Hello,

We are a start-up that does high-level cleaning and light handling in exhibition halls, so that nobody has to climb a ladder. We need a remotely operated work robot, hung from four ropes, with one arm and a hand. Pilot customers are waiting for the first units, and we expect to take five a year. Making one, bought parts included, should cost no more than €25,000.

The halls already have a winch in each corner. Each winch pulls up to 270 N on a 3 mm stainless wire rope, and the ropes slope at 15° to 35°. Nothing else may come down from the ceiling, so the robot must run for 2 hours on its own supply. It may weigh 18 kg. With its arm level and drawn in it must fit within 800 by 450 mm in plan, because we lower it between display stands.

The payload is 1 kg. The fingertips must reach 500 mm from the shoulder, and the hand must be able to draw an object straight back by 130 mm in a narrow gap. We work from level to 80° downward, 150° to either side, and turn the hand 80° each way. It must hold anything from a cloth to an object 100 mm across. The operator has to see what the hand is taking hold of.

As the empty arm moves, the robot should stay within 3° of plumb. Otherwise the operator spends the time chasing the swing.

A person on the floor and a person beside the robot must both be able to stop it, in line with ISO 13850. A single fault must not defeat the stop. If power is lost, neither the arm nor the load may drop. The halls are dry.

Regards

**Design reasoning**

**Load cases**

The mass budget is 14.3 kg, so the loaded robot weighs 15.3 kg × 9.81 = 150 N. Four equal ropes at 15° each pull 150 / (4 sin 15°) = 145 N. Two opposite ropes alone would need 290 N, so at flat slopes the winches must share the load.

At full reach the middle of the finger pads is 536 mm from the shoulder. The payload's moment there is 9.81 × 0.536 = 5.3 N m.

**Design decisions**

1. **Keep rope tilt away from the hand.** Bolted rigidly to the rope ring, the robot would follow every tilt: 15° would move the shoulder, 310 mm below, by 80 mm. A ball joint would let the arm's turning spin the whole body. I choose a passive two-axis gimbal with ±25° of swing. It lets the column hang plumb but passes turning torque to the ring and ropes. The ring is an octagon of welded 12.7 mm stainless bar, 194 mm across its flats on the bar's middle.

2. **Damp the swing inside the column.** The ropes end at the gimbal, so they can't apply a tilting moment to the column directly. Four 90 mm flywheels on a square core can, two for each level axis. A pair gives 2 × 0.3 = 0.6 N m at peak. That damps swing but can't hold the payload's 5.3 N m. One wheel also carries a 23 mm thick aluminium disc, which the battery's offset helps to balance. After a stop the wheels run on at up to 3,000 rpm, and bare rims at 14 m/s would lie within reach of a person beside the robot. So a fixed hood covers each wheel's face and rim, and a 3 mm plate its back. Wall and gap are 1.5 mm each, which leaves 1.6 mm to the ring when both gimbal axes stand at 25°. One degree more on both would use that up, so the swing has to be measured on the built ring, and thicker stop pins fitted if it's too wide. Up to 5.5 mm stays open above the plate for the yoke's screws, and 9.9 mm behind it for the cables.

3. **Telescope the arm.** An elbow with two 250 mm links, drawn back 130 mm from 500, would stand out by √(250² − 185²) = 168 mm. That is too much in a narrow gap. Three 8 mm rods slide beside three tubes instead, with 156 mm of stroke. If 2.3 kg of hand and load all acted at the pads, 344 mm beyond the bushes, and the rods bent singly, the stress would be 22.6 × 344 / 3 / 50 mm³ = 52 MPa.

4. **Move the balance with the hand.** The stroke shifts about 1.3 kg × 156 = 203 kg mm, which a fixed counterweight can't follow. Two slugs of about 0.67 kg travel 114 mm and trim 153 kg mm. Tungsten would trim more in the same space, but the cost aim favours free-cutting steel.

5. **Split the counterweight over two booms.** A single tail weight would swing up into the column as the arm points down. The booms put the weights' inner sides 131 mm from the centre, while the wheels' hoods reach about 106 mm. This sets the width: 2 × (163 + 31.75) = 390 mm.

6. **Size each drive for its own worst case.**
   - *Shoulder:* needs 5.3 N m and has 10 rated. The 3.5 N m gearmotor drives through 20:60 belts. Two belts halve the pull to 10 / 2 / 0.0286 = 175 N each. The 0.1 N m power-off brake holds 0.1 × 100 × 3 = 30 N m, before losses.
   - *Yaw:* with the column leaning 12°, the payload gives at most 5.3 × sin 12° = 1.1 N m; 3 is rated. A 17:39 gear pair turns the arm on a crossed-roller bearing, 70 mm across, which takes weight and tilting moment together.
   - *Roll:* 1 kg held 50 mm off the axis needs 0.5 N m; 2 is rated, through 32:84 teeth. The same bearing type carries the arm.
   - *Extension:* lifting 2.3 kg needs 23 N; 100 is rated. A Tr8x2 screw turns in two flanged bearings that take thrust both ways.
   - *Slugs:* each needs 7 N with the arm vertical; 50 is rated.

7. **Pinch with three coupled fingers.** One screw moves a crosshead by 16 mm. Linkages keep the tip pads parallel and multiply the travel by about 4.9. The outer 11 mm open the pads to about 119 mm; the other 5 mm close them and load the springs. Each finger has its own spring strut, so the others keep closing when one touches. A strut preload of 69 N gives 69 / 4.9 = 14 N a pad. At a friction of 0.5, three pads hold 21 N against the load's 9.8. The fingers don't wrap round an object.

8. **Carry the supply on top.** A 22.2 V, 6 Ah battery stores 133 Wh. At 60 W average that is 2.2 hours. The box above the gimbal also keeps the battery and controller out of the arm's sweep.

9. **Stop through two channels.** Each channel passes one contact of the button and one of the radio stop receiver. One opens the master relay, the other the arm, wheel and precharge relays. Either alone cuts the drives. The button on the box has no wire to the hall's winches, so a safety radio transmitter reads both channels behind the button and sends its stop out.

10. **Route cables by joint.** A slip ring takes the arm's three bus cables through the yaw axis without twist. Seven equal axis boards are spread over box, shoulder, hand and booms, which shortens the motor leads. Flexing loops are held at both ends, so their pull stays off the plugs. There are no hoses.

**Making, at five a year**

- *Plates:* 6061 aluminium, laser-cut, then drilled, reamed or tapped. No tooling is needed.
- *Blocks and deep seats:* mostly 6061, milled; the hand's crosshead is 7075 and the ring's pivot blocks are 304.
- *Gears:* the large yaw and roll gears are 7075 and the pinions 303 stainless, turned and hobbed.
- *Box, hand housing and boom covers:* 5052 sheet, 1.21 mm, laser-cut and folded to a 1.5 mm inside radius.
- *Ring:* 304 bar, sawn and welded; its bearing seats are bored in line after welding.
- *Flywheels and slugs:* turned from 303 stainless and free-cutting steel.
- *Barrel shell, fingertips and wheel hoods:* sintered PA12, because their shapes would need moulds or long milling.
- *Spider behind the rods:* milled acetal, which slides between the black-anodised tubes.
- *Bought:* motors with encoders, bearings, belts, pulleys, screws, rail, battery, radios, slip ring and a camera beside the hand.

**Assembly and service**

1. Weld the ring; fit its bearings, shackles and ropes. Pivot the gimbal frame in it.
2. Build the core on the star plate with yaw bearing, shaft and gear. Set the gear mesh, then ream and dowel the lid.
3. Pivot the column in the frame. Add the wheel motors, back plates, flywheels and hoods, then the box.
4. Fit the top plate, its boards and the cheeks. Line the cheeks up on a bar before dowelling.
5. Build the hand on its rods, slide it into the barrel and hang the arm on its pitch shafts.
6. Tension both belts while one small pulley turns freely, then clamp it, so that the belts share the load.
7. Fit the booms, plug their boards and put the covers on last.

Wheel motors come off from outside, after hood, flywheel and back plate. The arm tubes unscrew at the root.

**Check against the brief**

- *Payload 1 kg:* drive torque met, 5.3 against 10 N m. Handling under load is to be tested.
- *Fingertip reach 500 mm:* met, about 565.
- *Straight draw 130 mm:* stroke met, 156. With 1 kg the column's lean changes on the way, so a straight path depends on the correction described below.
- *Down 80°, turn 150°, hand 80°:* met, with 90°, 170° and 90°, while the ring is near level. Holding the loaded arm level takes 12° of the shoulder's 15° upward.
- *Cloth to 100 mm:* the opening is met, 119 mm. Cloth grip is to be tested.
- *Plan 800 × 450 mm:* met, about 695 × 390.
- *Mass 18 kg:* 14.3 budgeted; to be weighed.
- *Rope pull 270 N:* met at 145 N with four ropes sharing; missed at 15° if two go slack (step 2 below). The rope eyes' DIN 741 clips aren't meant for lifting; pressed ferrules to EN 13411-3 must replace them before the first lift.
- *Two hours:* 2.2 calculated; to be tested at real duty. Ageing by a tenth cuts it to 2.0, so a larger battery or a replacement limit has to be chosen.
- *Within 3° of plumb, empty:* about 2° estimated; to be tested.
- *Power loss:* the shoulder brake has ample torque, 30 against 5.3 N m. Roll has no brake, so an off-centre load may turn the hand. The hand and extension rely on a 5° screw lead angle and friction; to be tested. Greased, such a thread holds only up to about 6°, and shaking lowers that, so the need isn't met yet (step 1 below).
- *Operator's view:* a camera at the wrist looks along the arm. The pads lie about 34° off its axis, so its field of view is to be tested. It must exceed 2 × 34 = 68°, or the camera must be tilted inward.
- *Stop to ISO 13850:* two channels cut the arm and the wheels, and a transmitter sends the button's stop out. The hall's winches still have to be tied into the stop, so the need isn't met yet (step 2 below), and the whole is to be assessed. Once cut off, the flywheels run on behind fixed hoods; the gaps left for screws and cables belong to that assessment.
- *Dry hall:* met; the joints have no seals and need none there.
- *€25,000:* not costed; parts and work must be priced before release. Steel slugs, laser-cut plates, folded sheet, equal boards and bought drives serve it.

Still open:

- With 1 kg at full level reach, the column leans an estimated 12°. The controller must correct the hand's place by shoulder and winches, which has yet to be worked out and tried. The lean also leaves only 15 − 12 = 3° of ring tilt before yaw halts.
- With the arm straight down, the weights rise to just below the ring, whose shackles dip as it tilts. Once either gimbal angle passes 15°, yaw halts, the arm stays above 45° down and the winches level the ring. After a stop the arm can't move clear, so the winches' own control must keep both angles within 15°, or the booms must be shortened.

**To be done next**

The model below doesn't have the brakes of step 1 yet, and they hold up its release. Step 2 concerns the hall and must be done before the first lift.

1. Give the roll, extension and grip motors power-off brakes, and lengthen the guide rods to make room for the grip motor's, which has only 14 mm behind it with the hand drawn in. The brakes' room, weight and current, and the arm's balance with them, have to be worked out: over two hours a new battery can spare them about 6 W in all, and one aged by a tenth nothing.
2. Tie the hall's winches into the stop: they need a receiver for the robot's stop transmitter, which sends only the button's stop, and another for the floor operator's radio stop, and must also halt if either link is lost. Have their control measure the pull in each rope, which may take load cells, and halt before one goes slack or another passes 270 N.

design.py (build123d, millimetres) builds the pieces and their assembly, and ends with product, the parts list, where each made piece names the folder of its shop programs. Its other words: bodies: what moves as one, the first standing still; joins: how the copies of a body hold; joints: a tree, each at 0 in the pose drawn; stops: copies that meet at the end of a range; loops: pins that close a linkage; couples: gears, screws, belts and cables; followers: pushed along until they touch; springs: their two ends; cables: drawn only; order: each copy with the way it comes from, and how far; show: about six seconds of the product at work; stands: false if it is held, hung or bolted down; part_of: the larger machine; yearly: how many are made in a year; spec: the ratings, loads, sizes and flows of such a product; drives: what moves each axis; tools: tool points with their payload; tolerances: datums, sizes and fits that matter, by piece. Part 1 of 5:

FILE: design.py
"""Rope-hung work robot: gimbal, four reaction wheels, one telescopic arm, two sliding counterweights and a three-finger hand."""
from functools import cache
from math import acos, asin, atan2, cos, degrees, dist, hypot, pi, radians, sin, sqrt, tan

from build123d import *


# ---- Stock and threads
SHEET, T3, T5, T6, T8, T13 = 1.21, 3.04, 4.76, 6.35, 7.94, 12.7
BEND_R = 1.5
PITCH = {2.5: 0.45, 3: 0.5, 4: 0.7, 5: 0.8, 6: 1, 12: 1}
CLEAR = {2.5: 2.9, 3: 3.4, 4: 4.5, 5: 5.5, 6: 6.6}
NUTS = {5: (8, 2.7), 6: (10, 3), 8: (13, 4), 16: (24, 8)}  # thin ones: across flats, height
FINE_PITCH, FINE_NUT = 0.5, (8, 2.5)  # barrel switches are M5 x 0.5
LEAD_IN = 0.4
PILOT_PLAY = 0.03  # between a bearing and its pilot
TIGHT, SNUG = 0.02, 0.01  # dowels, and bearings, are pressed into holes reamed or bored so much under
CORNER_R = 3.5  # inside corners of milled outlines
# Every screw that goes into metal is set with medium thread lock.

# ---- Axes, as heights above the shoulder, and the pose
SHOULDER_Z, STAR_Z, WHEEL_Z, GIMBAL_Z, BOX_Z = 75.5, 141, 203, 310, 462
YAW, LIFT, ROLLED, FRAME_TILT, RING_TILT, BOX_TURN = 13, 9, 5, -15, -12, -45
GIMBAL_SWING, YAW_SWING, LIFT_UP, LIFT_DOWN, ROLL_SWING = 25, 170, 15, 90, 90

# ---- Ring and ropes
RING_HALF, RING_SIDE, RING_BAR, MITRE = 97, 68, 12.7, 22.5
RING_CORNER, RING_CORNER_R = (RING_HALF - RING_SIDE) * sqrt(2), (RING_HALF + RING_SIDE) / sqrt(2)
BLOCK_W, BLOCK_H, BLOCK_T = 24, 22, 16
LUG_EYE, LUG_R, LUG_FOOT = (2, 28), 7, 10
SHACKLE_D, SHACKLE_R, SHACKLE_L = 5, 7.5, 21
ROPE_D, ROPE_EYE_R, ROPE_END, ROPE_CLIPS, ROPE_SLEEVE, THIMBLE_T = 3, 7.5, 200, (42, 165), (172, 199), 1
TILT_SENSOR, TILT_SENSOR_Y, TILT_SENSOR_Z = (22, 14, 7), 48, 18  # on the ring's rear bar
ROPES = [(45, 15, 35, 1200), (135, 20, -20, 550), (225, 31, 0, 450), (315, 19, -3, 480)]  # corner, slope, sweep, length drawn

# ---- Gimbal frame, yoke and post
PIVOT_BEARING, PIVOT_L, PIVOT_THREAD = (8, 16, 5), 20, 11
PIVOT_SINK = 4  # the shoulders stand in reamed seats, so that no thread is bent
PIVOT_SEAT = PIVOT_BEARING[2] + 0.3  # leaves end play under the shoulder screws' heads
CORE_W, CORE_WALL, CORE_H, CORE_WINDOW = 76.2, 4.76, 107, 50
YOKE_Y = CORE_W / 2 + T8
FRAME_X, FRAME_Y, FRAME_H, FRAME_FOOT = RING_HALF - PIVOT_L, YOKE_Y + PIVOT_L - PIVOT_SINK, 18, 13
STOP_D, STOP_L = 10, 18
CORE_Z = STAR_Z + T8
CORE_TOP = CORE_Z + CORE_H
YOKE_FOOT, YOKE_W, BRIDGE_Z, BRIDGE_W = 241, 60, 340, 52
POST_D, POST_BORE, RECESS = 31.75, 19.05, 1.5
POST_Z = BRIDGE_Z + T8 - RECESS
POST_L = BOX_Z + SHEET + RECESS - POST_Z
FLANGE_D, FLANGE_SCREW_R, FLANGE_TOP = 92, 40, BOX_Z + SHEET + T5
POST_WAY, LINER_BORE = 19, 17.6

# ---- Box
BOX_X, BOX_Y, PILLAR_L = 125, 124, 80
BATTERY, BATTERY_AT = (112, 38, 68), Pos(-67, 4) * Rot(0, 0, 90)  # it offsets the near wheel's disc and the boards
AXIS_BOARD, AXIS_HOLES, BOARD_T = (58, 34), [(12.5, 13), (-12.5, -13)], 1.6
POWER_BOARD, POWER_HOLES = (140, 64), [(x, y) for x in (-66, 0, 66) for y in (-28, 28)]
COMPUTER, COMPUTER_HOLES = (85, 56), [(x, y) for x in (-38, 38) for y in (-24, 24)]
AXIS_PLUGS = {"in": (1, -8.2), "out": (1, 8.2), "motor": (-1, -7.5), "aux": (-1, 8)}  # which end, and where on it; they lie flat
WHEEL_OUTLETS, ARM_OUTLETS = ([(start + 10 * k, -21.5) for k in range(4)] for start in (-56, 10))
POWER_PLUGS = {"battery": (63, 14), "switch": (54, 27), "stop": (40, 27), "receiver": (22, 27), "sensors": (-14, 27), "controller": (-42, 27), "transmitter": (-62, 14)}
PLUG_H, PLUG_OUT, PLUG_MID = 9.8, 1, 3.5  # mated: an upright plug; how far a flat one stands out, and its middle
CLINCH_D, CLINCH_LOW, CLINCH_HIGH = 4.2, 6, 12
RADIO, RADIO_AT = (22, 40, 18), (108, 32)

# ---- Core, wheels and star
STAR_HALF, STAR_R, STAR_ARM, SENSOR_R, LAMP_R = 48, 102, 28, 90, 76
WHEEL_D, WHEEL_WEB, WHEEL_RIM, WHEEL_RECESS, WHEEL_BORE, WHEEL_EYE, WHEEL_PILOT, WHEEL_PIN_R, DISC_T = 90, 3.5, 11, 66, 8, 4.2, 1.6, 14, 23
HUB_MOTOR_D, HUB_MOTOR_L, HUB_FLANGE = 60, 26.5, (74, 2.5)
HUB_SOCKET = (-7, 36, 4.5)  # its mouth points up
# Fixed hoods cover the flywheels, which run on after a stop; in their frames x points down and z outward
HOOD_GAP, HOOD_WALL, HOOD_FOOT, HOOD_SADDLE, HOOD_BACK_TOP = 1.5, 1.5, (44, 5), (53.5, 12), 41
HOOD_Z, HOOD_LOW = STAR_HALF - CORE_W / 2, WHEEL_Z - STAR_Z - 0.5

# ---- Bought drives and bearings
SLEW_BORE, SLEW_D, SLEW_T, SLEW_SPLIT, SLEW_ROOM = 20, 70, 12, 41, 44  # crossed-roller bearing RU42
SLEW_INNER_R, SLEW_OUTER_R, SLEW_SINK = 14, 28.5, 3.3
SLEW_PILOT, SLEW_BOSS, CABLE_WAY, BUSH_BORE = 3, 38, 13, 10.6
SLIP_RING, SLIP_FLANGE, SLIP_EAR_R, SLIP_LIFT, SLIP_ROTOR, SLIP_WAY = (22, 33), 2, 17.5, 13, 10, 16.5  # a capsule on the core's lid; its rotor turns with the yaw shaft
BUSH_GRIP, ROLL_LEADS = 6.4, [((0, 2), 3.5), ((0, -2.5), 2)]  # how deep a bush enters; the leads that the roll gear's bush grips
TIE_PAD, CABLE_TIE, BUNDLE_TIE, TIE_W = 13, 6, 11.6, 3.6
MOTOR_TERMINAL, MOTOR_TIE_AT, MOTOR_LEAD_ANGLE = 56, 80, 20  # behind the roll motor's face, and round it
SMALL_MOTOR, LARGE_MOTOR, SPINDLE_MOTOR = (22, 70), (26, 88), (22, 52)
MOTOR_PILOT, MOTOR_SHAFT, MOTOR_SHAFT_L, MOTOR_WEB, MOTOR_HEADS = 12, 6, 20, 5, 23
FLAT = 0.5
KEY_DEPTHS, KEY_PLAY = {2: (1.2, 1), 3: (1.8, 1.4), 5: (3, 2.3)}, 0.02  # DIN 6885: by width, the depths in the shaft and in the hub
PINION_KEY, PULLEY_KEY, OUTPUT_KEY, YAW_KEY, PITCH_KEY = (2, 10), (2, 14), (2, 20), (3, 12), (5, 18)  # width, length
SCREW_D, SCREW_LEAD, JOURNAL = 8, 2, 6  # Tr8x2
FEED_END = (5, 10)  # the feed screw's threaded end: its lock nut shuts gear and both bearings in against the screw's shoulder
NUT_D, NUT_L, NUT_COLLAR = 12, 8, (13, 3)  # across flats, height
THRUST_BEARING, CROSS_BEARING, PITCH_BEARING = (6, 13, 5, 15, 1.1), (8, 16, 5, 18, 1.1), (15, 28, 7, 30.5, 1.5)
END_BEARING, PINION_BEARING = (6, 13, 5), (6, 12, 4)
END_JOURNAL, END_FLOAT = (END_BEARING[0] - 0.02, 7), 1  # a weight screw's greased journal, 6 f7, slides in its end bearing and its shoulder stands clear: only the motor locates it
SWITCH_D, SWITCH_THREAD, SWITCH_L, MARK = 5, 22, 28, (3, 3)  # barrel switches, and the magnets that mark home

# ---- Gears
MODULE, PRESSURE_ANGLE, BACKLASH, GEAR_W, HUB_D, HUB_L = 1, 20, 0.08, 6, 12, 6
YAW_TEETH, ROLL_TEETH, FEED_TEETH = (39, 17), (84, 32), 22
YAW_MOTOR_R, YAW_MOTOR_ANGLE = MODULE * sum(YAW_TEETH) / 2, 225
ROLL_MOTOR_R, ROLL_MOTOR_ANGLE = MODULE * sum(ROLL_TEETH) / 2, 150
YAW_BEARING_Z = STAR_Z + RECESS - SLEW_T
YAW_FLANGE, YAW_SEAT_D, YAW_HUB = (36, 4), 19, (28, 8)
YAW_SHAFT_L = CORE_TOP - 0.5 - STAR_Z - RECESS
YAW_GEAR_AT = YAW_SHAFT_L - YAW_HUB[1] - GEAR_W
YAW_GEAR_KEY_AT, YAW_SET_AT = (YAW_GEAR_AT + YAW_SHAFT_L) / 2, YAW_HUB[1] / 2 + 0.25
MOUNT_D, MOUNT_H, CLAMP_W, CLAMP_GAP, CLAMP_Z, CLAMP_SEAT = 32, 22, 36, 0.5, 8, 6
YAW_PINION_AT, STEADY_DROP, STEADY_NOSE, YAW_MOTOR_SHAFT_L = MOTOR_WEB + 0.5, 13, 7.3, 23  # a steady carries the pinion's far end

# ---- Shoulder
CHEEK_Y, CHEEK_TOP, CHEEK_R, TOP_X = 53, 134, 24, (-46, 64)
TOP_Z = YAW_BEARING_Z - 1 - T8
CROSS_AT, IDLER_AT = (46, 104), (-2, 57)
HEAD_W, PITCH_MOTOR, OUTPUT_D = 34, (30, 149), 13.5
BELT_PITCH, BELT_W, BELT_T, BELT_Y, PULLEY_TEETH = 3, 10, 1.3, 69.5, (60, 20)  # GT3
PULLEY_R = [BELT_PITCH * n / pi / 2 - 0.38 for n in PULLEY_TEETH]
PULLEY_END, PULLEY_SET_Y, PULLEY_HUB, END_PLAY = 89, 85, 38, 0.2
PITCH_KEY_Y, HUB_TIE_Y, HUB_FLAT = 77, 106, 10.5
CLAMP_HUB, CLAMP_SLIT, CLAMP_SCREW_R, CLAMP_HEAD = (26, 12), 1, 7.5, 5  # the far small pulley turns on its shaft until both belts are taut, and is then clamped
TENSION_ANGLE, IDLER_STUD_L, ENCODER_SPAN, ENCODER_LIFT = 153, 8, 32, 18
CRADLE_Y, CRADLE_NECK, CRADLE_NOSE, CRADLE_H, SHAFT_SQUARE = 43.5, 28, 27, 40, 11
LIFT_STOP_D, LIFT_STOP_L, LIFT_STOP = 5, 16, [(-17.3, 22.5)]  # meets the cradle arm 2 degrees beyond each end of the range
BOOM_Y, BOOM_HUB_D, BOOM_PILOT = 122, 25, 10

# ---- Arm, along its axis from the shoulder
ROLL_PLATE_Z, ROLL_PLATE_R, ROLL_GEAR_L = -46, 40, 15.5
ROLL_BEARING_Z = ROLL_PLATE_Z + T8 - RECESS
BASE_Z, BASE_T = ROLL_BEARING_Z + SLEW_T + 1, 8.5
TUBE_Z, FRONT_Z, FRONT_T = BASE_Z + BASE_T, 164, 10
TUBE_D, TUBE_WALL, TUBE_R, TUBE_SEAT, SPIGOT_L = 28.575, 1.65, MODULE * FEED_TEETH, 25.7, 9
SPIGOT_D, ROOT_SCREW_ANGLE = TUBE_SEAT - 0.05, 50
MOTOR_COLLAR = (30, 10)
TUBE_ANGLES, ROD_ANGLES = (60, 180, 300), (0, 120, 240)  # the extension motor lies in the first tube
ROD_D, ROD_R, ROD_SEAT, ROD_PILOT, ROD_THREAD, ROD_FLATS = 8, 31, 10, 4, 26, (7, 8)
BARREL_END, GUARD_END, LOBE_R, GUARD_R, GUARD_BORE, SHELL_WALL = 64, 105, 19, 11, 7, 2
SPIDER_Z, SPIDER_T, SPIDER_R, SPIDER_PLAY = -11, 20, 25, 0.14
BUSH_D, BUSH_L, BUSH_FLANGE, BUSH_PLAY = 12, 30, (15, 2), 0.08
STROKE = (TUBE_Z + 4 - SPIDER_Z, FRONT_Z - BUSH_FLANGE[1] - SPIDER_Z - SPIDER_T)

# ---- Hand; finger points are (radius, distance from the shoulder)
WRIST_TOP, SLEEVE_D, SLEEVE_L = 222, 14, 16
WRIST_Z = WRIST_TOP - T6
PALM_POST, PALM_HEAD, MOTOR_PLATE_Z = (14, 37), (26, 14), 264
ROOT, TAIL, KNUCKLE, SPUR, MIDDLE = (52, 257), (29, 250), (58, 310), (66, 317), (39, 300)
PULL, CURL_FOOT, CURL_HEAD, DISTAL, HEEL = (29, 282), (44, 267), (49, 306), (24, 332), (40, 338)  # the pads stay parallel
TIP_PINS, STAY_PIN, EAR = [(18, 351), (28, 358)], (29, 340), (35, 327)
TIP = [(11, 344), (21, 343), (35, 356), (33, 368), (27, 370), (26, 382), (20, 390), (26, 408), (20, 414), (13, 409), (9, 398), (9, 368)]
FINGER_W, TONGUE_W, LINK_W, SIDE_PLAY, PIN_D, DOWEL_D, DOWEL_HOLE = T13, T6, 9, 0.15, 4, 3, 3.1
PIN_GRIP = FINGER_W + 2 * (SIDE_PLAY + T3)
PAD = (24, 12, 3)
FOOT_SCREW, FOOT_TOE = (52, 235), (38, 229)
# Each finger is pushed by a spring strut of its own, so that the others go on closing when one touches
STRUT_L, STRUT_HEAD, STRUT_NOSE, STRUT_SEAT, STRUT_GUIDE, STRUT_STEM, STRUT_TRAVEL = PULL[1] - TAIL[1], 11, 3.5, 5, 7, 5, 5
TRUNNION_D, TRUNNION_T = 12, 6
SPRING_WIRE, SPRING_D, SPRING_COILS, SPRING_FREE, SPRING_L = 1.8, 11, 7, 27.5, STRUT_L - STRUT_SEAT - TRUNNION_T / 2  # 69 N as fitted, 167 N at the stop
CROSSHEAD_T, FORK_W, FORK_SLOT, GUIDE_R, GUIDE_D = 10, 18, STRUT_HEAD + 0.3, 17, 6
CROSSHEAD_Z = PULL[1] - CROSSHEAD_T / 2
GRIP_STROKE = (MOTOR_PLATE_Z + T8 - CROSSHEAD_Z, 11)  # the pads meet at -0.5; the rest goes into the springs
PALM_Z, PALM_D = CROSSHEAD_Z + CROSSHEAD_T + NUT_COLLAR[1] + GRIP_STROKE[1], 44
HOUSING, HOUSING_ANGLE, HOUSING_R, OUTRIGGER_L = (110, 40, 17), 200, 56, 20
HOUSING_BLOCK, HOUSING_MID, HOUSING_NOTCHES = (16, 37.4, 12.6), 9, ((-4, 16), (72, 90))
CAMERA, CAMERA_ANGLE, CAMERA_R = (22, 28, 40), 150, 65
SLEEVE_RIBS, RIB_PITCH = 6, 6

# ---- Booms, backward from the shoulder
WEIGHT_X, WEIGHT_Y, SHELL_D, SHELL_BORE, SHELL_L = 120, 163, 63.5, 59.28, 162
RIM_T, PLUG_L, SHELL_SEAT, CUP_D, CAP_FLOOR, CAP_BOSS = 4, 9, 59.7, 51, 2, 20
PLUG_D = SHELL_SEAT - 0.06
CUP_FLOOR = MOTOR_WEB - RIM_T
BOOM_END, BOOM_H = WEIGHT_X - RIM_T, 33.4
COVER_X, COVER_Y, COVER_H, COVER_NOSE, COVER_NOSE_R = -35, 181, 36, 35, 4
COVER_SCREW_X, COVER_SCREW_DEPTHS = -22.5, (11, 29)
BRACKET_FOOT, BRACKET_SCREWS, BRACKET_H, BRACKET_EDGE = (14, 50), (21, 43), 50, 6  # it carries the board and the cover's nose
SLOT_L, SLOT_W, RAIL_PITCH = 120, 5.5, 40
RAIL_L, RAIL_W, RAIL_H, RAIL_HEAD, CARRIAGE, CARRIAGE_THREAD = 143, 9, 6.5, 7.5, (10, 20, 29), 3  # MGN9C
RAIL_X = sqrt((SHELL_BORE / 2) ** 2 - (RAIL_W / 2) ** 2)
# The slugs keep the empty robot within 2 degrees of plumb over the whole stroke. None that fits these shells trims a load as well: 1 kg held level at full reach leans
# the column 12 degrees, which the controller reads and takes out of the hand's place by shoulder and winches
SLUG_D, SLUG_L, SLUG_Z, NOSE_D, NOSE_L, SLUG_RECESS = 57.5, 30, 10, 49.5, (7.5, 6.5), (26, 10)
SLUG_SCREW_L, SLUG_SCREW_BITE, POINTER_SEAT, POINTER_FLAT = 30, CARRIAGE_THREAD - 0.6, 28, 6
FLOAT_NUT, FLOAT_FLANGE, FLOAT_R, FLOAT_PLAY = (10.2, 15), (22, 3.5), 8, 0.1  # the nut floats, so that only the rail guides the slug
SLUG_MID, NUT_FLOOR = SLUG_L / 2, SLUG_RECESS[1] - NOSE_L[0]
SLUG_FLAT = RAIL_X - CARRIAGE[0]
SLUG_STROKE = (PLUG_L - SLUG_Z, SHELL_L - PLUG_L - SLUG_L - SLUG_Z)

X, Y, Z = Vector(1, 0, 0), Vector(0, 1, 0), Vector(0, 0, 1)
FLIP = Rot(180, 0, 0)


# ---- Patterns: lists of places whose z points out of the face

def polar(radius, angle):
    return radius * cos(radians(angle)), radius * sin(radians(angle))


def on(way, *points):
    return [Location(Plane(point, z_dir=way)) for point in points]


def flat(points, z=0):
    return [Pos(x, y, z) for x, y in points]


def circle(count, radius, start=0):
    return [polar(radius, start + 360 * k / count) for k in range(count)]


def under(points, z=0):
    return [place * FLIP for place in flat(points, z)]


def radial(radius, z, *angles, side=0):
    return [Rot(0, 0, angle) * Pos(radius, side, z) * Rot(0, 90, 0) for angle in angles]


def turns(*angles):
    return [Rot(0, 0, angle) for angle in angles]


def each(frames, places):
    return [frame * place for frame in frames for place in places]


def lifted(places, height):
    return each(places, [Pos(0, 0, height)])


def less(point, origin):
    return point[0] - origin[0], point[1] - origin[1]


def tie_height(bore):
    return 2.2 + bore / 2


def stop_points(radius, reach):
    """Two stop pins that meet a bar, whose middle they keep at reach, at both ends of the gimbal's swing."""
    x, y = polar(radius, GIMBAL_SWING + degrees(asin(reach / radius)))
    return [(-x, y), (x, y)]


CENTRE = [(0, 0)]
SQUARE = (0, 90, 180, 270)
DIAGONALS = (45, 135, 225, 315)
RING_STOPS = stop_points(24, (RING_BAR + STOP_D) / 2)
YOKE_STOPS = stop_points(30, (FRAME_H + STOP_D) / 2)
PIVOT_PLATE_HOLES = [(x, -4) for x in (-27, -16, 16, 27)]
FRAME_HOLES = [(s * (FRAME_Y - T8 / 2 - inset), y) for s in (-1, 1) for inset in (0, FRAME_FOOT) for y in (-4.5, 4.5)]
YOKE_HOLES = [(x, YOKE_FOOT + 7.5 - GIMBAL_Z) for x in (-20, 0, 20)]
BRIDGE_HOLES = [(x, BRIDGE_Z + T8 / 2 - GIMBAL_Z) for x in (-12, 12)]
POST_HOLES = circle(6, (POST_D + POST_BORE) / 4)
FLOOR_HOLES = circle(8, FLANGE_SCREW_R)
PILLARS = [(x, y) for x in (-110, 0, 110) for y in (-104, 0, 104) if x or y]
BATTERY_STUDS = [(s * (BATTERY[0] / 2 + 6), 0) for s in (-1, 1)]
POWER_AT, COMPUTER_AT, YAW_BOARD_AT = Pos(31, 68) * Rot(0, 0, 180), Pos(74, -12) * Rot(0, 0, 90), Pos(24, -80) * Rot(0, 0, 180)
SWITCH_AT, JACK_AT, BUTTON_AT = on(Y, (-30, BOX_Y, 45), (-95, BOX_Y, 45), (-65, BOX_Y, 45))
RECEIVER_AT = Pos(35, BOX_Y, 56) * Rot(-90, 0, 0)
TRANSMITTER_AT = Pos(97, BOX_Y, 56) * Rot(-90, 0, 0)
RADIO_HOLES = [(0, -12), (0, 12)]
TILT_HOLES = [(-7, 0), (7, 0)]
CORE_HOLES = [(x, y) for x in (-35.3, 35.3) for y in (-35.3, 35.3)]
CORE_DOWELS = [(s * (CORE_W - CORE_WALL) / 2, -s * 22) for s in (-1, 1)]
HUB_HOLES, WHEEL_HOLES = circle(4, 33.5, 45), circle(3, 8, 60)
HOOD_HOLES = [(WHEEL_Z - STAR_Z - T8 / 2, y) for y in (-16, 16)]
SLEW_INNER, SLEW_OUTER = circle(6, SLEW_INNER_R), circle(6, SLEW_OUTER_R)
MOTOR_HOLES = circle(3, 8.5)
SLIP_HOLES = circle(2, SLIP_EAR_R, YAW_MOTOR_ANGLE + 90)
# Pins that meet just beyond the ranges of yaw and roll guard the cables, and a magnet in each gear marks home
YAW_STOP, ROLL_STOP_R, ROLL_STOP_ANGLE, YAW_HOME, ROLL_HOME = [(0, 43)], 32, 51, (15, 45), (32, 210)
GEAR_STOP, ROLL_STOPS = [polar(ROLL_STOP_R, -ROLL_STOP_ANGLE)], [polar(ROLL_STOP_R, ROLL_STOP_ANGLE + s * (ROLL_SWING + 9)) for s in (-1, 1)]
GEAR_MARK = [polar(ROLL_HOME[0], -ROLL_HOME[1])]
MOUNT_EARS, STEADY_HOLES, CLAMP_HOLES = [polar(21, 154), polar(21, -154)], [(-4, 13.6), (-4, -13.6)], (-14.5, 14.5)
CHEEK_HOLES = [(x, TOP_Z + T8 / 2) for x in (-36, 9, 54)]
CHEEK_DOWELS = [(x, TOP_Z + T8 / 2) for x in (-14, 31)]
HEAD_HOLES = circle(4, 17, 45)
TENSION_HOLES = [(-8, 20), (-15, 36)]
ENCODER_HOLES = circle(2, ENCODER_SPAN / 2, TENSION_ANGLE)
BAY_STACK, STACK_GAP = Pos(-15, -34) * Rot(0, 0, 180) * FLIP, 12
CRADLE_HOLES = [(-ROLL_PLATE_Z - T8 / 2, y) for y in (-12, 0, 12)]
BOOM_HUB_HOLES = circle(4, 8.5, 45)
BASE_HOLES = [SLEW_INNER[k] for k in (0, 2, 3, 4, 5)]
COLLAR_HOLES = [polar(17, angle) for angle in (-50, 50)]
GUARD_HOLES = [polar((GUARD_R + GUARD_BORE) / 2, angle) for angle in (-50, 50)]
HOME_R, HOME_MAGNET = 22, (8, 3)
NUT_LOCK = [polar(NUT_COLLAR[0] / 2 + 2.8, ROD_ANGLES[1])]  # a screw whose head lies against a flat of the nut
FOOT_HOLES = [(ROOT[0] - 6, 0), (ROOT[0] + 2, 0)]
PALM_HOLES = (-8.5, 8.5)
SIDE_HOLES = [tuple(a + (b - a) * share for a, b in zip(MIDDLE, DISTAL)) for share in (0.35, 0.65)]
OUTRIGGERS = [(HOUSING_R - HOUSING_MID, y) for y in (-6, 6)]
CAMERA_HOLES = [(-3, -9), (-3, 9)]
HOUSING_BOARD, HOUSING_HOLES, SCREEN_HOLE = Pos(44, 0) * Rot(0, 0, 180), (4, 12), [(38, 13)]
BLOCK_SIDE_HOLES = [(BOOM_END - T13 / 2, y) for y in (-9, 9)]
RIM_HOLES = [(x, y) for x, y in ((10, 18), (12.5, -12)) for x in (-x, x)]
SWITCH_HOLE = [(0, 19)]
COVER_HOLES = [(x, COVER_Y - depth) for x in (BOOM_END - T13 / 2, COVER_SCREW_X) for depth in COVER_SCREW_DEPTHS]
BRACKET_HOLES = [(x, 6) for x in BRACKET_SCREWS]
BRACKET_NUTS = [place for s in (-1, 1) for place in on(Y * -s, *[(x, s * (BOOM_H / 2 - SHEET), y - BOOM_Y - T6) for x, y in COVER_HOLES[2:]])]
BRACKET_BOARD = Pos(22, -BOOM_H / 2, 32) * Rot(-90, 0, 0) * Rot(0, 0, 180)
RAIL_HOLES = [SHELL_L / 2 + RAIL_PITCH * k for k in (-1.5, -0.5, 0.5, 1.5)]
CARRIAGE_HOLES = [(y, z) for y in (-7.5, 7.5) for z in (-5, 5)]
SLUG_SEAT = SLUG_SCREW_L - SLUG_SCREW_BITE - SLUG_FLAT
FLOAT_HOLES = circle(2, FLOAT_R)


# ---- Sketches and hole features

def section(*points):
    """Half the section of a round piece, from (diameter, z) points."""
    return Face(Wire.make_polygon([(d / 2, 0, z) for d, z in points]))


def tangent(a, b):
    """The straight run from one circle (x, y, r) to the next; it leaves a positive radius on its left."""
    angle = atan2(b[1] - a[1], b[0] - a[0]) - acos((a[2] - b[2]) / dist(a[:2], b[:2]))
    return [Vector(x + r * cos(angle), y + r * sin(angle)) for x, y, r in (a, b)]


def path(circles, closed=True):
    """Straight runs and arcs along circles (x, y, r), counter-clockwise; a negative radius is a hollow, 0 a corner."""
    runs = [tangent(a, b) for a, b in zip(circles, circles[1:] + circles[:closed])]
    edges = []
    for run, after, (_, _, r) in zip(runs, runs[1:] + runs[:closed] + [None], circles[1:] + circles[:1]):
        edges.append(Edge.make_line(*run))
        if r and after:
            edges.append(Edge.make_tangent_arc(run[1], run[1] - run[0], after[0]))
    return Wire(edges)


def outline(*circles):
    return Face(path(list(circles)))


def lobes(*circles, hollow=CORNER_R):
    """Overlapping circles (x, y, r), counter-clockwise, joined by round hollows."""
    joints = []
    for a, b in zip(circles, circles[1:] + circles[:1]):
        span, ra, rb = dist(a[:2], b[:2]), a[2] + hollow, b[2] + hollow
        angle = atan2(b[1] - a[1], b[0] - a[0]) - acos((span**2 + ra**2 - rb**2) / (2 * span * ra))
        centre = Vector(a[0] + ra * cos(angle), a[1] + ra * sin(angle))
        joints.append((centre, *[centre + (Vector(c[:2]) - centre).normalized() * hollow for c in (a, b)]))
    edges = []
    for (centre, start, end), after in zip(joints, joints[1:] + joints[:1]):
        edges.append(Edge.make_tangent_arc(start, Z.cross(centre - start), end))
        edges.append(Edge.make_tangent_arc(end, Z.cross(centre - end), after[1]))
    return Face(Wire(edges))


def cut(places, *steps):
    """Takes a round hole, from (diameter, depth) points, out of the piece in work."""
    tool = Solid.revolve(section((0, 0), *[(d, -depth) for d, depth in steps]), 360, Axis.Z)
    with Locations(*places):
        add(tool, mode=Mode.SUBTRACT)


def drill(places, d, depth):
    cut(places, (d, 0), (d, depth), (0, depth))


def seat(places, d, depth, blind=False):
    """A reamed or bored fit with its lead-in; a blind one ends in the pilot drill's hole."""
    end = [(d - 0.2, depth), (d - 0.2, depth + 0.5), (0, depth + 0.5 + 0.3 * (d - 0.2))] if blind else [(0, depth)]
    cut(places, (d + 2 * LEAD_IN, 0), (d, LEAD_IN), (d, depth), *end)


def tube_seats(length, d, depth):
    """Both ends of a drawn tube, bored for their spigots."""
    cut([FLIP, Pos(0, 0, length)], (d + 2 * LEAD_IN, 0), (d, LEAD_IN), (d, depth + 0.5), (d - 2, depth + 1.5), (0, depth + 1.5))


def tap(places, d, depth):
    """A blind thread, drilled three pitches deeper."""
    core, drilled = d - PITCH[d], depth + 3 * PITCH[d]
    cut(places, (d, 0), (d, depth), (core, depth), (core, drilled), (0, drilled + 0.3 * core))


def countersink(places, d, depth, head=None):
    head = head or round(2.24 * d + 0.05, 1)
    cut(places, (head, 0), (CLEAR[d], (head - CLEAR[d]) / 2), (CLEAR[d], depth), (0, depth))


def boss(places, *points):
    with Locations(*places):
        add(Solid.revolve(section(*points), 360, Axis.Z))


def spigot(places, d, length):
    boss(places, (0, 0), (d, 0), (d, length - LEAD_IN), (d - 2 * LEAD_IN, length), (0, length))


def block(x, y, z, mode=Mode.ADD):
    """A box between the given limits."""
    with Locations((x[0], y[0], z[0])):
        Box(x[1] - x[0], y[1] - y[0], z[1] - z[0], align=Align.MIN, mode=mode)


def keyway(bore, key, start, end):
    """Broached through a hub, on the side of +y."""
    block(both(key[0]), (0, bore / 2 + KEY_DEPTHS[key[0]][1]), (start, end), Mode.SUBTRACT)


def key_seat(d, key, z):
    """Where a key lies in a shaft: on the side of +y, with its length along the shaft."""
    return Location(Plane((0, d / 2 - KEY_DEPTHS[key[0]][0], z), x_dir=Z, z_dir=Y))


def key_pocket(d, key, z, turn=Rot()):
    add(turn * key_seat(d, key, z) * make_key(*key), mode=Mode.SUBTRACT)


def both(size):
    return -size / 2, size / 2


def flange(place, width, height):
    """A wall bent up from a sheet that lies on z = 0: its outside stands at x = 0 of the place, and it runs along y."""
    r = BEND_R + SHEET
    bend = lambda radius: [(radius * sin(a) - r, 0, r - radius * cos(a)) for a in (0, pi / 4, pi / 2)]
    outer, inner = bend(r), bend(BEND_R)
    wall = [outer[2], (0, 0, height), (-SHEET, 0, height), inner[2]]
    rim = Wire([Edge.make_three_point_arc(*outer), *Wire.make_polygon(wall, close=False).edges(),
                Edge.make_three_point_arc(*inner), Edge.make_line(inner[0], outer[0])])
    add(place * Pos(0, -width / 2) * Solid.extrude(Face(rim), Y * width))


def gear_outline(teeth):
    pitch_r = MODULE * teeth / 2
    base, tip, root = pitch_r * cos(radians(PRESSURE_ANGLE)), pitch_r + MODULE, pitch_r - 1.25 * MODULE
    involute = lambda r: tan(acos(min(base / r, 1))) - acos(min(base / r, 1))
    half = lambda r: degrees((pi * MODULE / 2 - BACKLASH) / (2 * pitch_r) + involute(pitch_r) - involute(r))
    radii = [root + 0.35 * MODULE + (tip - root - 0.35 * MODULE) * k / 4 for k in range(5)]
    foot = half(radii[0]) + degrees(0.25 * MODULE / root)
    edges = []
    for k in range(teeth):
        at, step = 360 * k / teeth, 360 / teeth
        rise, fall = ([polar(root, at + s * foot), *[polar(r, at + s * half(r)) for r in radii]] for s in (-1, 1))
        edges += [Edge.make_spline(rise), Edge.make_three_point_arc(rise[-1], polar(tip, at), fall[-1]), Edge.make_spline(fall[::-1]),
                  Edge.make_three_point_arc(fall[0], polar(root, at + step / 2), polar(root, at + step - foot))]
    return Face(Wire(edges))


def meshed(teeth, toward, turned=0):
    """How far a pinion stands turned, if it lies toward that angle from its gear."""
    return toward + 180 + (180 + (toward - turned) * teeth[0]) / teeth[1]


# ---- Ring

def ring_bar(start, end, mitres):
    with BuildPart() as bar:
        with Locations(((start + end) / 2, 0)):
            Cylinder(RING_BAR / 2, end - start + RING_BAR, rotation=(0, 90, 0))
        split(bisect_by=Plane((start, 0), z_dir=polar(1, -mitres[0])))
        split(bisect_by=Plane((end, 0), z_dir=polar(1, 180 + mitres[1])))
    return bar.part


def make_ring_side_bar():
    return ring_bar(-RING_SIDE, RING_SIDE, (MITRE, MITRE))


def make_ring_half_bar():
    return ring_bar(BLOCK_W / 2, RING_SIDE, (0, MITRE))


def make_ring_corner_bar():
    return ring_bar(*both(RING_CORNER), (MITRE, MITRE))


def make_pivot_block():
    with BuildPart() as piece:
        Box(BLOCK_H, BLOCK_W, BLOCK_T)
        seat(flat(CENTRE, BLOCK_T / 2), PIVOT_BEARING[1] - SNUG, BLOCK_T / 2 + PIVOT_SEAT)
        drill(flat(CENTRE, BLOCK_T / 2), PIVOT_BEARING[1] - 2, BLOCK_T)
    return piece.part


def make_rope_lug():
    with BuildPart() as piece:
        with BuildSketch():
            add(outline((-LUG_FOOT / 2, 0, 0), (LUG_FOOT / 2, 0, 0), (*LUG_EYE, LUG_R)))
            Circle(RING_BAR / 2, mode=Mode.SUBTRACT)
        extrude(amount=T6)
        drill(flat([LUG_EYE], T6), SHACKLE_D + 0.3, T6)
    return piece.part


def make_sensor_lug():
    x, y = TILT_SENSOR[0] / 2 - 2, TILT_SENSOR[1] / 2 - 2
    with BuildPart() as piece:
        with BuildSketch():
            add(outline((-LUG_FOOT / 2, 0, 0), (LUG_FOOT / 2, 0, 0), (x, TILT_SENSOR_Z - y, 2), (x, TILT_SENSOR_Z + y, 2), (-x, TILT_SENSOR_Z + y, 2), (-x, TILT_SENSOR_Z - y, 2)))
            Circle(RING_BAR / 2, mode=Mode.SUBTRACT)
        extrude(amount=T6)
        drill(each([Pos(0, TILT_SENSOR_Z)], flat(TILT_HOLES, T6)), 3, T6)
    return piece.part


# ---- Gimbal frame, yoke and post

def make_frame_end_bar():
    with BuildPart() as piece:
        block(both(2 * FRAME_Y), both(FRAME_H), (0, T8))
        drill(flat(FRAME_HOLES, T8), CLEAR[4], T8)
        drill(flat(PIVOT_PLATE_HOLES, T8), 4, T8)
        drill(flat(CENTRE, T8), 6, T8)
    return piece.part


def make_frame_side_bar():
    half, h = FRAME_X - T8, FRAME_H / 2
    with BuildPart() as piece:
        with BuildSketch() as plan:
            Rectangle(2 * half, FRAME_H)
            Circle(h + 4)
            fillet([v for v in plan.vertices() if abs(v.X) < half and abs(abs(v.Y) - h) < 0.01], CORNER_R)
        extrude(amount=T8)
        seat(flat(CENTRE, T8), PIVOT_BEARING[1] - SNUG, PIVOT_SEAT)
        drill(flat(CENTRE, T8), PIVOT_BEARING[1] - 2, T8)
        for s in (-1, 1):
            block(sorted((s * (half - T8), s * half)), both(FRAME_H), (-FRAME_FOOT, 0))
            tap(on(X * s, *[(s * half, y, T8 / 2) for _, y in FRAME_HOLES[:2]]), 4, 10)
            drill(on(X * s, *[(s * half, y, T8 / 2 - FRAME_FOOT) for _, y in FRAME_HOLES[:2]]), 4, T8)
    return piece.part


def make_pivot_plate():
    with BuildPart() as piece:
        low = -FRAME_H / 2 + 2
        extrude(outline((-31, low, 2), (31, low, 2), (31, 6, 2), (*RING_STOPS[1], 7), (*RING_STOPS[0], 7), (-31, 6, 2)), T6)
        seat(flat(CENTRE, T6), PIVOT_BEARING[0], T6)
        drill(flat(RING_STOPS, T6), 6, T6)
        drill(flat(PIVOT_PLATE_HOLES, T6), CLEAR[4], T6)
    return piece.part


def make_yoke_plate():
    w, low, top = YOKE_W / 2 - 2, YOKE_FOOT - GIMBAL_Z + 2, BRIDGE_Z + T8 - GIMBAL_Z - 2
    with BuildPart() as piece:
        extrude(outline((-w, low, 2), (w, low, 2), (w, 10, 2), (BRIDGE_W / 2 - 2, top, 2), (2 - BRIDGE_W / 2, top, 2), (-w, 10, 2)), T8)
        seat(flat(CENTRE, T8), PIVOT_BEARING[0], PIVOT_SINK)
        drill(flat(CENTRE + YOKE_STOPS, T8), 6, T8)
        drill(flat(YOKE_HOLES + BRIDGE_HOLES, T8), CLEAR[4], T8)
    return piece.part


def post_socket(thickness):
    seat(flat(CENTRE, thickness), POST_D + 0.05, RECESS)
    drill(flat(CENTRE, thickness), POST_WAY, thickness)
    drill(flat(POST_HOLES, thickness), CLEAR[3], thickness)


def make_yoke_bridge():
    with BuildPart() as piece:
        block(both(BRIDGE_W), both(CORE_W), (0, T8))
        post_socket(T8)
        for s in (-1, 1):
            tap(on(Y * s, *[(x, s * CORE_W / 2, T8 / 2) for x, _ in BRIDGE_HOLES]), 4, 10)
    return piece.part


def make_post():
    c = LEAD_IN
    with BuildPart() as piece:
        revolve(section((POST_BORE, 0), (POST_D - 2 * c, 0), (POST_D, c), (POST_D, POST_L - c), (POST_D - 2 * c, POST_L), (POST_BORE, POST_L)), Axis.Z)
        tap(under(POST_HOLES) + flat(POST_HOLES, POST_L), 3, 11)
    return piece.part


def make_post_flange():
    with BuildPart() as piece:
        Cylinder(FLANGE_D / 2, T5, align=(Align.CENTER, Align.CENTER, Align.MIN))
        post_socket(T5)
        drill(flat(FLOOR_HOLES, T5), 3, T5)
    return piece.part


# ---- Box and boards

BOX_CLINCHES = each([POWER_AT], flat(POWER_HOLES)) + each([COMPUTER_AT], flat(COMPUTER_HOLES)) + each([YAW_BOARD_AT], flat(AXIS_HOLES))
BOX_STUDS = each([BATTERY_AT], flat(BATTERY_STUDS))
LID_X, LID_H = BOX_X + SHEET + 0.3, PILLAR_L + SHEET
RADIO_ON_LID = Pos(-LID_X, -RADIO_AT[0], PILLAR_L + 2 * SHEET - RADIO_AT[1]) * Rot(0, -90, 0) * Rot(0, 0, 90)


def make_box_tray():
    with BuildPart() as piece:
        block(both(2 * BOX_X), both(2 * (BOX_Y - BEND_R - SHEET)), (0, SHEET))
        for turn in turns(90, 270):
            flange(turn * Pos(BOX_Y, 0), 2 * BOX_X, PILLAR_L + 0.4)
        drill(flat(CENTRE, SHEET), POST_D + 1.25, SHEET)
        drill(flat(FLOOR_HOLES + PILLARS, SHEET), CLEAR[3], SHEET)
        drill(lifted(BOX_CLINCHES, SHEET), CLINCH_D, SHEET)
        drill(lifted(BOX_STUDS, SHEET), 3, SHEET)
        drill([JACK_AT], 8.2, SHEET)
        drill([BUTTON_AT], 16.2, SHEET)
        drill(each([RECEIVER_AT, TRANSMITTER_AT], flat(RADIO_HOLES)), CLEAR[3], SHEET)
        drill([RECEIVER_AT, TRANSMITTER_AT], 8, SHEET)
        with Locations(SWITCH_AT):
            Box(19.2, 12.9, 3 * SHEET, mode=Mode.SUBTRACT)
    return piece.part


def make_box_lid():
    with BuildPart() as piece:
        block(both(2 * (LID_X - BEND_R - SHEET)), both(2 * BOX_Y), (0, SHEET))
        for turn in turns(0, 180):
            flange(turn * Pos(LID_X, 0), 2 * BOX_Y, LID_H)
        drill(flat(PILLARS, SHEET), CLEAR[3], SHEET)
        drill(each([RADIO_ON_LID], flat(RADIO_HOLES)), CLEAR[3], SHEET)
        drill([RADIO_ON_LID], 8, SHEET)
    return piece.part


def board(size, holes):
    with BuildPart() as piece:
        with BuildSketch():
            RectangleRounded(*size, 2)
        extrude(amount=BOARD_T)
        drill(flat(holes, BOARD_T), 3.2, BOARD_T)
    return piece.part


def make_axis_board():
    return board(AXIS_BOARD, AXIS_HOLES)


def make_power_board():
    return board(POWER_BOARD, POWER_HOLES)


# ---- Core, wheels and yaw

YAW_MOUNT = Rot(0, 0, YAW_MOTOR_ANGLE) * Pos(YAW_MOTOR_R, 0)
WHEEL_FACES = radial(CORE_W / 2, WHEEL_Z - CORE_Z, *SQUARE)
YOKE_FACES = [turn * Rot(90, 0, 0) for turn in turns(0, 180)]


def slew_socket(places, thickness):
    """Pilot and threads for the outer ring of a crossed-roller bearing."""
    seat(places, SLEW_D + PILOT_PLAY, RECESS)
    drill(places, SLEW_ROOM, thickness)
    drill(each(places, flat(SLEW_OUTER)), 3, thickness)


def motor_socket(places, thickness):
    """Pilot and screw holes for the face of a gearmotor."""
    drill(places, MOTOR_PILOT + 0.1, thickness)
    drill(each(places, flat(MOTOR_HOLES)), CLEAR[2.5], thickness)


def make_core():
    with BuildPart() as piece:
        with BuildSketch():
            Rectangle(CORE_W, CORE_W)
            Rectangle(CORE_W - 2 * CORE_WALL, CORE_W - 2 * CORE_WALL, mode=Mode.SUBTRACT)
        extrude(amount=CORE_H)
        tap(under(CORE_HOLES) + flat(CORE_HOLES, CORE_H), 3, 9)
        seat(under(CORE_DOWELS) + flat(CORE_DOWELS, CORE_H), 2 - TIGHT, 7, blind=True)
        drill(WHEEL_FACES, CORE_WINDOW, CORE_WALL)
        drill(each(WHEEL_FACES, flat(HUB_HOLES)), 3, CORE_WALL)
        drill(each([Pos(0, 0, GIMBAL_Z - CORE_Z) * face for face in YOKE_FACES], flat(YOKE_HOLES, CORE_W / 2)), 4, CORE_WALL)
        drill(radial(CORE_W / 2, STAR_Z + RECESS + YAW_GEAR_AT + YAW_SET_AT - CORE_Z, 0, 180, side=22), 7, CORE_WALL)  # with the hood off, a key reaches the yaw gear's set screw
    return piece.part


def steady_outline(nose, back, ear):
    return outline((0, 0, back), (*STEADY_HOLES[0], ear), nose, (*STEADY_HOLES[1], ear))


def make_core_lid():
    with BuildPart() as piece:
        block(both(CORE_W - 0.4), both(CORE_W - 0.4), (0, T6))
        extrude(YAW_MOUNT * steady_outline((0, 0, MOTOR_HEADS / 2), MOTOR_HEADS / 2, 4.1), T6, mode=Mode.SUBTRACT)
        drill(flat(CORE_HOLES, T6), 3.2, T6)
        seat(under(CORE_DOWELS), 2, T6)
        drill(flat(CENTRE, T6), SLIP_WAY, T6)
        drill(flat([polar(*YAW_HOME)], T6), SWITCH_D, T6)
        drill(each([YAW_MOUNT], flat(MOUNT_EARS, T6)) + flat(SLIP_HOLES, T6), 3, T6)
    return piece.part


def make_yaw_motor_mount():
    w, r = CLAMP_W / 2, MOUNT_D / 2
    sides = [(-CLAMP_GAP, w, 0), (-7, w - 3, 3)]
    mirrored = [(x, -y, radius) for x, y, radius in sides[::-1]]
    with BuildPart() as piece:
        extrude(outline((0, 0, r), *sides, (*MOUNT_EARS[0], 4.5), (-YAW_MOTOR_R, 0, -8.3), (*MOUNT_EARS[1], 4.5), *mirrored), MOTOR_WEB)
        extrude(outline(*sides, (0, 0, r), *mirrored), MOUNT_H)
        drill(flat(CENTRE, MOUNT_H), SMALL_MOTOR[0] + 0.05, MOUNT_H - MOTOR_WEB)
        motor_socket(flat(CENTRE, MOTOR_WEB), MOTOR_WEB)
        drill(flat(MOUNT_EARS, MOTOR_WEB), 3.8, MOTOR_WEB)  # wide, to set the backlash
        tap(under(STEADY_HOLES), 3, 6.5)
        tap(on(X, *[(-CLAMP_GAP, y, CLAMP_Z + T13 / 2) for y in CLAMP_HOLES]), 3, 6.5)
    return piece.part


def make_motor_clamp():
    r = SMALL_MOTOR[0] / 2
    with BuildPart() as piece:
        with BuildSketch():
            Rectangle(2 * CLAMP_SEAT, CLAMP_W)
            Circle(r + 2)
            Circle(r, mode=Mode.SUBTRACT)
            split(bisect_by=Plane.YZ)
        extrude(amount=T13)
        drill(on(X, *[(CLAMP_SEAT, y, T13 / 2) for y in CLAMP_HOLES]), CLEAR[3], CLAMP_SEAT)
    return piece.part


def make_pinion_steady():
    with BuildPart() as piece:
        extrude(steady_outline((-YAW_MOTOR_R, 0, STEADY_NOSE - YAW_MOTOR_R), 9.5, 3.5), T6)
        seat(flat(CENTRE, T6), PINION_BEARING[1] - SNUG, PINION_BEARING[2] + 0.5)
        drill(flat(CENTRE, T6), PINION_BEARING[1] - 2, T6)
        drill(flat(STEADY_HOLES, T6), CLEAR[3], T6)
    return piece.part


def make_star_plate():
    with BuildPart() as piece:
        with BuildSketch() as plan:
            Rectangle(2 * STAR_HALF, 2 * STAR_HALF)
            for angle in DIAGONALS[:2]:
                Rectangle(2 * STAR_R, STAR_ARM, rotation=angle)
            fillet(plan.vertices(), 2)
        extrude(amount=T8)
        slew_socket(flat(CENTRE, T8), T8)
        drill(flat(CORE_HOLES, T8), CLEAR[3], T8)
        seat(flat(YAW_STOP, T8), 4 - TIGHT, T8)
        seat(under([(x, -y) for x, y in CORE_DOWELS]), 2, T8)
        drill(flat(circle(4, LAMP_R, 45), T8), 5, T8)
        for _, side in HOOD_HOLES:
            tap(radial(STAR_HALF, T8 / 2, *SQUARE, side=side), 3, 6.5)
        countersink(flat(circle(4, SENSOR_R, 45), T8), 4, T8)
    return piece.part

def make_flywheel(pinned=False):
    """The wheel that carries the disc is bored through for its pilot, and pinned to it."""
    back, floor = WHEEL_WEB - WHEEL_RIM, WHEEL_PILOT + LEAD_IN
    eye = [(WHEEL_BORE, WHEEL_WEB)] if pinned else [(WHEEL_EYE, WHEEL_WEB), (WHEEL_EYE, floor), (WHEEL_BORE, floor)]
    with BuildPart() as piece:
        revolve(section(*eye, (WHEEL_BORE, LEAD_IN), (WHEEL_BORE + 2 * LEAD_IN, 0), (WHEEL_RECESS, 0), (WHEEL_RECESS, back), (WHEEL_D - 1, back),
                        (WHEEL_D, back + 0.5), (WHEEL_D, WHEEL_WEB - 0.5), (WHEEL_D - 1, WHEEL_WEB)), Axis.Z)
        countersink(flat(WHEEL_HOLES, WHEEL_WEB), 3, WHEEL_WEB)
        if pinned:
            seat(flat([(WHEEL_PIN_R, 0)], WHEEL_WEB), DOWEL_D - TIGHT, WHEEL_WEB)
    return piece.part


def make_inertia_disc():
    with BuildPart() as piece:
        revolve(section((0, 0), (WHEEL_D - 8, 0), (WHEEL_D - 8, 2), (WHEEL_D - 1, 2), (WHEEL_D, 2.5), (WHEEL_D, DISC_T - 1), (WHEEL_D - 2, DISC_T), (0, DISC_T)), Axis.Z)
        spigot([FLIP], WHEEL_BORE - PILOT_PLAY, WHEEL_PILOT)
        countersink(flat(CENTRE, DISC_T), 4, DISC_T + WHEEL_PILOT)
        cut(under([(WHEEL_PIN_R, 0)]), (DOWEL_HOLE, 0), (DOWEL_HOLE, 5), (0, 5.9))
    return piece.part


def make_hood_back():
    """Closes a hood behind its wheel; the top is cut off below the yoke's screws."""
    with BuildPart() as piece:
        Cylinder(WHEEL_D / 2 + HOOD_GAP + HOOD_WALL, T3, align=(Align.CENTER, Align.CENTER, Align.MIN))
        block((-WHEEL_D, -HOOD_BACK_TOP), both(2 * WHEEL_D), (0, T3), Mode.SUBTRACT)
        block((0, HOOD_LOW), both(HOOD_FOOT[0]), (0, T3))
        drill(flat(CENTRE, T3), HUB_MOTOR_D + 2, T3)
        drill(flat(HOOD_HOLES, T3), CLEAR[3], T3)
    return piece.part


def make_wheel_hood(disc=0):
    """A cup over a flywheel and its disc, with a foot that is screwed to the star plate's edge."""
    r, (width, foot), (low, saddle) = WHEEL_D / 2 + HOOD_GAP, HOOD_FOOT, HOOD_SADDLE
    depth = HUB_MOTOR_L + WHEEL_WEB + disc + 2 - HOOD_Z - T3
    with BuildPart() as piece:
        Cylinder(r + HOOD_WALL, depth + HOOD_WALL, align=(Align.CENTER, Align.CENTER, Align.MIN))
        block((0, low), both(width), (0, saddle))
        block((0, HOOD_LOW), both(width), (0, foot))
        drill(flat(CENTRE, depth), 2 * r, depth)
        drill(flat(HOOD_HOLES, foot), CLEAR[3], foot)
    return piece.part


def make_yaw_shaft():
    pilot, neck, top = SLEW_BORE - PILOT_PLAY, YAW_GEAR_AT, YAW_SEAT_D - PILOT_PLAY
    with BuildPart() as piece:
        revolve(section((CABLE_WAY, 0), (YAW_FLANGE[0], 0), YAW_FLANGE, (21, YAW_FLANGE[1]), (21, neck), (CABLE_WAY, neck)), Axis.Z)
        spigot([FLIP], pilot, SLEW_PILOT)
        spigot(flat(CENTRE, neck), top, YAW_SHAFT_L - neck)
        drill(flat(CENTRE, YAW_SHAFT_L), CABLE_WAY, YAW_SHAFT_L + SLEW_PILOT)
        drill(flat(SLEW_INNER, YAW_FLANGE[1]), CLEAR[3], YAW_FLANGE[1])
        block((YAW_SEAT_D / 2 - FLAT, YAW_SEAT_D), both(YAW_SEAT_D), (neck + 1, YAW_SHAFT_L), Mode.SUBTRACT)
        key_pocket(YAW_SEAT_D, YAW_KEY, YAW_GEAR_KEY_AT)
    return piece.part


def gear(teeth, bore, hub, hub_l, thread, key=None, mark=None):
    """A spur gear with its hub first, and a set screw's thread in the hub."""
    with BuildPart() as piece:
        extrude(Pos(0, 0, hub_l) * gear_outline(teeth), GEAR_W, Z)
        boss([Pos()], (0, 0), (bore + 2.4, 0), (bore + 2.4, 0.5), (hub, 0.5), (hub, hub_l), (0, hub_l))
        seat([FLIP], bore, hub_l + GEAR_W)
        drill(radial(hub / 2, hub_l / 2 + 0.25, 0), thread, hub / 2)
        if key:
            keyway(bore, key, 0, hub_l + GEAR_W)
        if mark:
            magnet_hole(flat([mark], hub_l + GEAR_W))
    return piece.part


def magnet_hole(places):
    d = MARK[0] + 0.1
    cut(places, (d, 0), (d, MARK[1]), (0, MARK[1] + 0.3 * d))


def make_yaw_gear():
    return gear(YAW_TEETH[0], YAW_SEAT_D, *YAW_HUB, 4, YAW_KEY, polar(*YAW_HOME))


def make_yaw_pinion():
    return gear(YAW_TEETH[1], MOTOR_SHAFT, HUB_D, HUB_L, 3, PINION_KEY)


def make_roll_pinion():
    return gear(ROLL_TEETH[1], MOTOR_SHAFT, HUB_D, HUB_L, 3, PINION_KEY)


def make_feed_gear():
    return gear(FEED_TEETH, MOTOR_SHAFT, HUB_D, HUB_L, 3)


# ---- Shoulder

TOP_WINDOW = outline((35, -25, 8), (46, -25, 8), (46, 25, 8), (35, 25, 8))


def make_top_plate():
    with BuildPart() as piece:
        block(TOP_X, both(2 * CHEEK_Y), (0, T8))
        boss(flat(CENTRE, T8), (0, 0), (SLEW_BOSS, 0), (SLEW_BOSS, 1), (0, 1))
        spigot(flat(CENTRE, T8 + 1), SLEW_BORE - PILOT_PLAY, SLEW_PILOT)
        drill([FLIP], CABLE_WAY, T8 + 1 + SLEW_PILOT)
        drill(under(SLEW_INNER), CLEAR[3], T8 + 1)
        extrude(TOP_WINDOW, T8, mode=Mode.SUBTRACT)
        drill(each([BAY_STACK], flat(AXIS_HOLES)), 3, T8)
        seat(flat(YAW_STOP, T8), 4 - TIGHT, T8)
        for s in (-1, 1):
            seat(on(Y * s, *[(x, s * CHEEK_Y, T8 / 2) for x, _ in CHEEK_DOWELS]), 4 - TIGHT, 6, blind=True)
            tap(on(Y * s, *[(x, s * CHEEK_Y, T8 / 2) for x, _ in CHEEK_HOLES]), 4, 10)
    return piece.part


def make_cheek():
    front, rear = TOP_X[0] + 3, TOP_X[1] - 3
    with BuildPart() as piece:
        extrude(outline((0, 0, CHEEK_R), (rear - 7, 84, 10), (rear, CHEEK_TOP - 3, 3), (front, CHEEK_TOP - 3, 3), (front + 7, 102, 10), (-CHEEK_R - 10, 48, -10)), T8)
        for at, d in ((CENTRE, PITCH_BEARING[1] - SNUG), ([CROSS_AT], CROSS_BEARING[1] - SNUG), (CHEEK_DOWELS, 4), (LIFT_STOP, LIFT_STOP_D - TIGHT)):
            seat(flat(at, T8), d, T8)
            seat(under(at), d, 1)
        drill(flat(CHEEK_HOLES, T8), CLEAR[4], T8)
        drill(each([Pos(*CROSS_AT)], flat(HEAD_HOLES, T8)), CLEAR[3], T8)
        drill(each([Pos(*IDLER_AT)], flat(TENSION_HOLES, T8)), 3, T8)
        drill(flat([IDLER_AT], T8), 15, T8)  # room for the idler's nut as the belt is tensioned
    return piece.part


def make_tensioner_plate():
    with BuildPart() as piece:
        with BuildSketch():
            add(outline((*ENCODER_HOLES[0], 5), (0, 0, 9), (*ENCODER_HOLES[1], 5), (*TENSION_HOLES[1], 8)))
            with Locations(*TENSION_HOLES):
                SlotOverall(8, CLEAR[3], rotation=TENSION_ANGLE, mode=Mode.SUBTRACT)
        extrude(amount=T5)
        drill(flat(CENTRE, T5), 5, T5)
        drill(flat(ENCODER_HOLES, T5), 3, T5)
    return piece.part
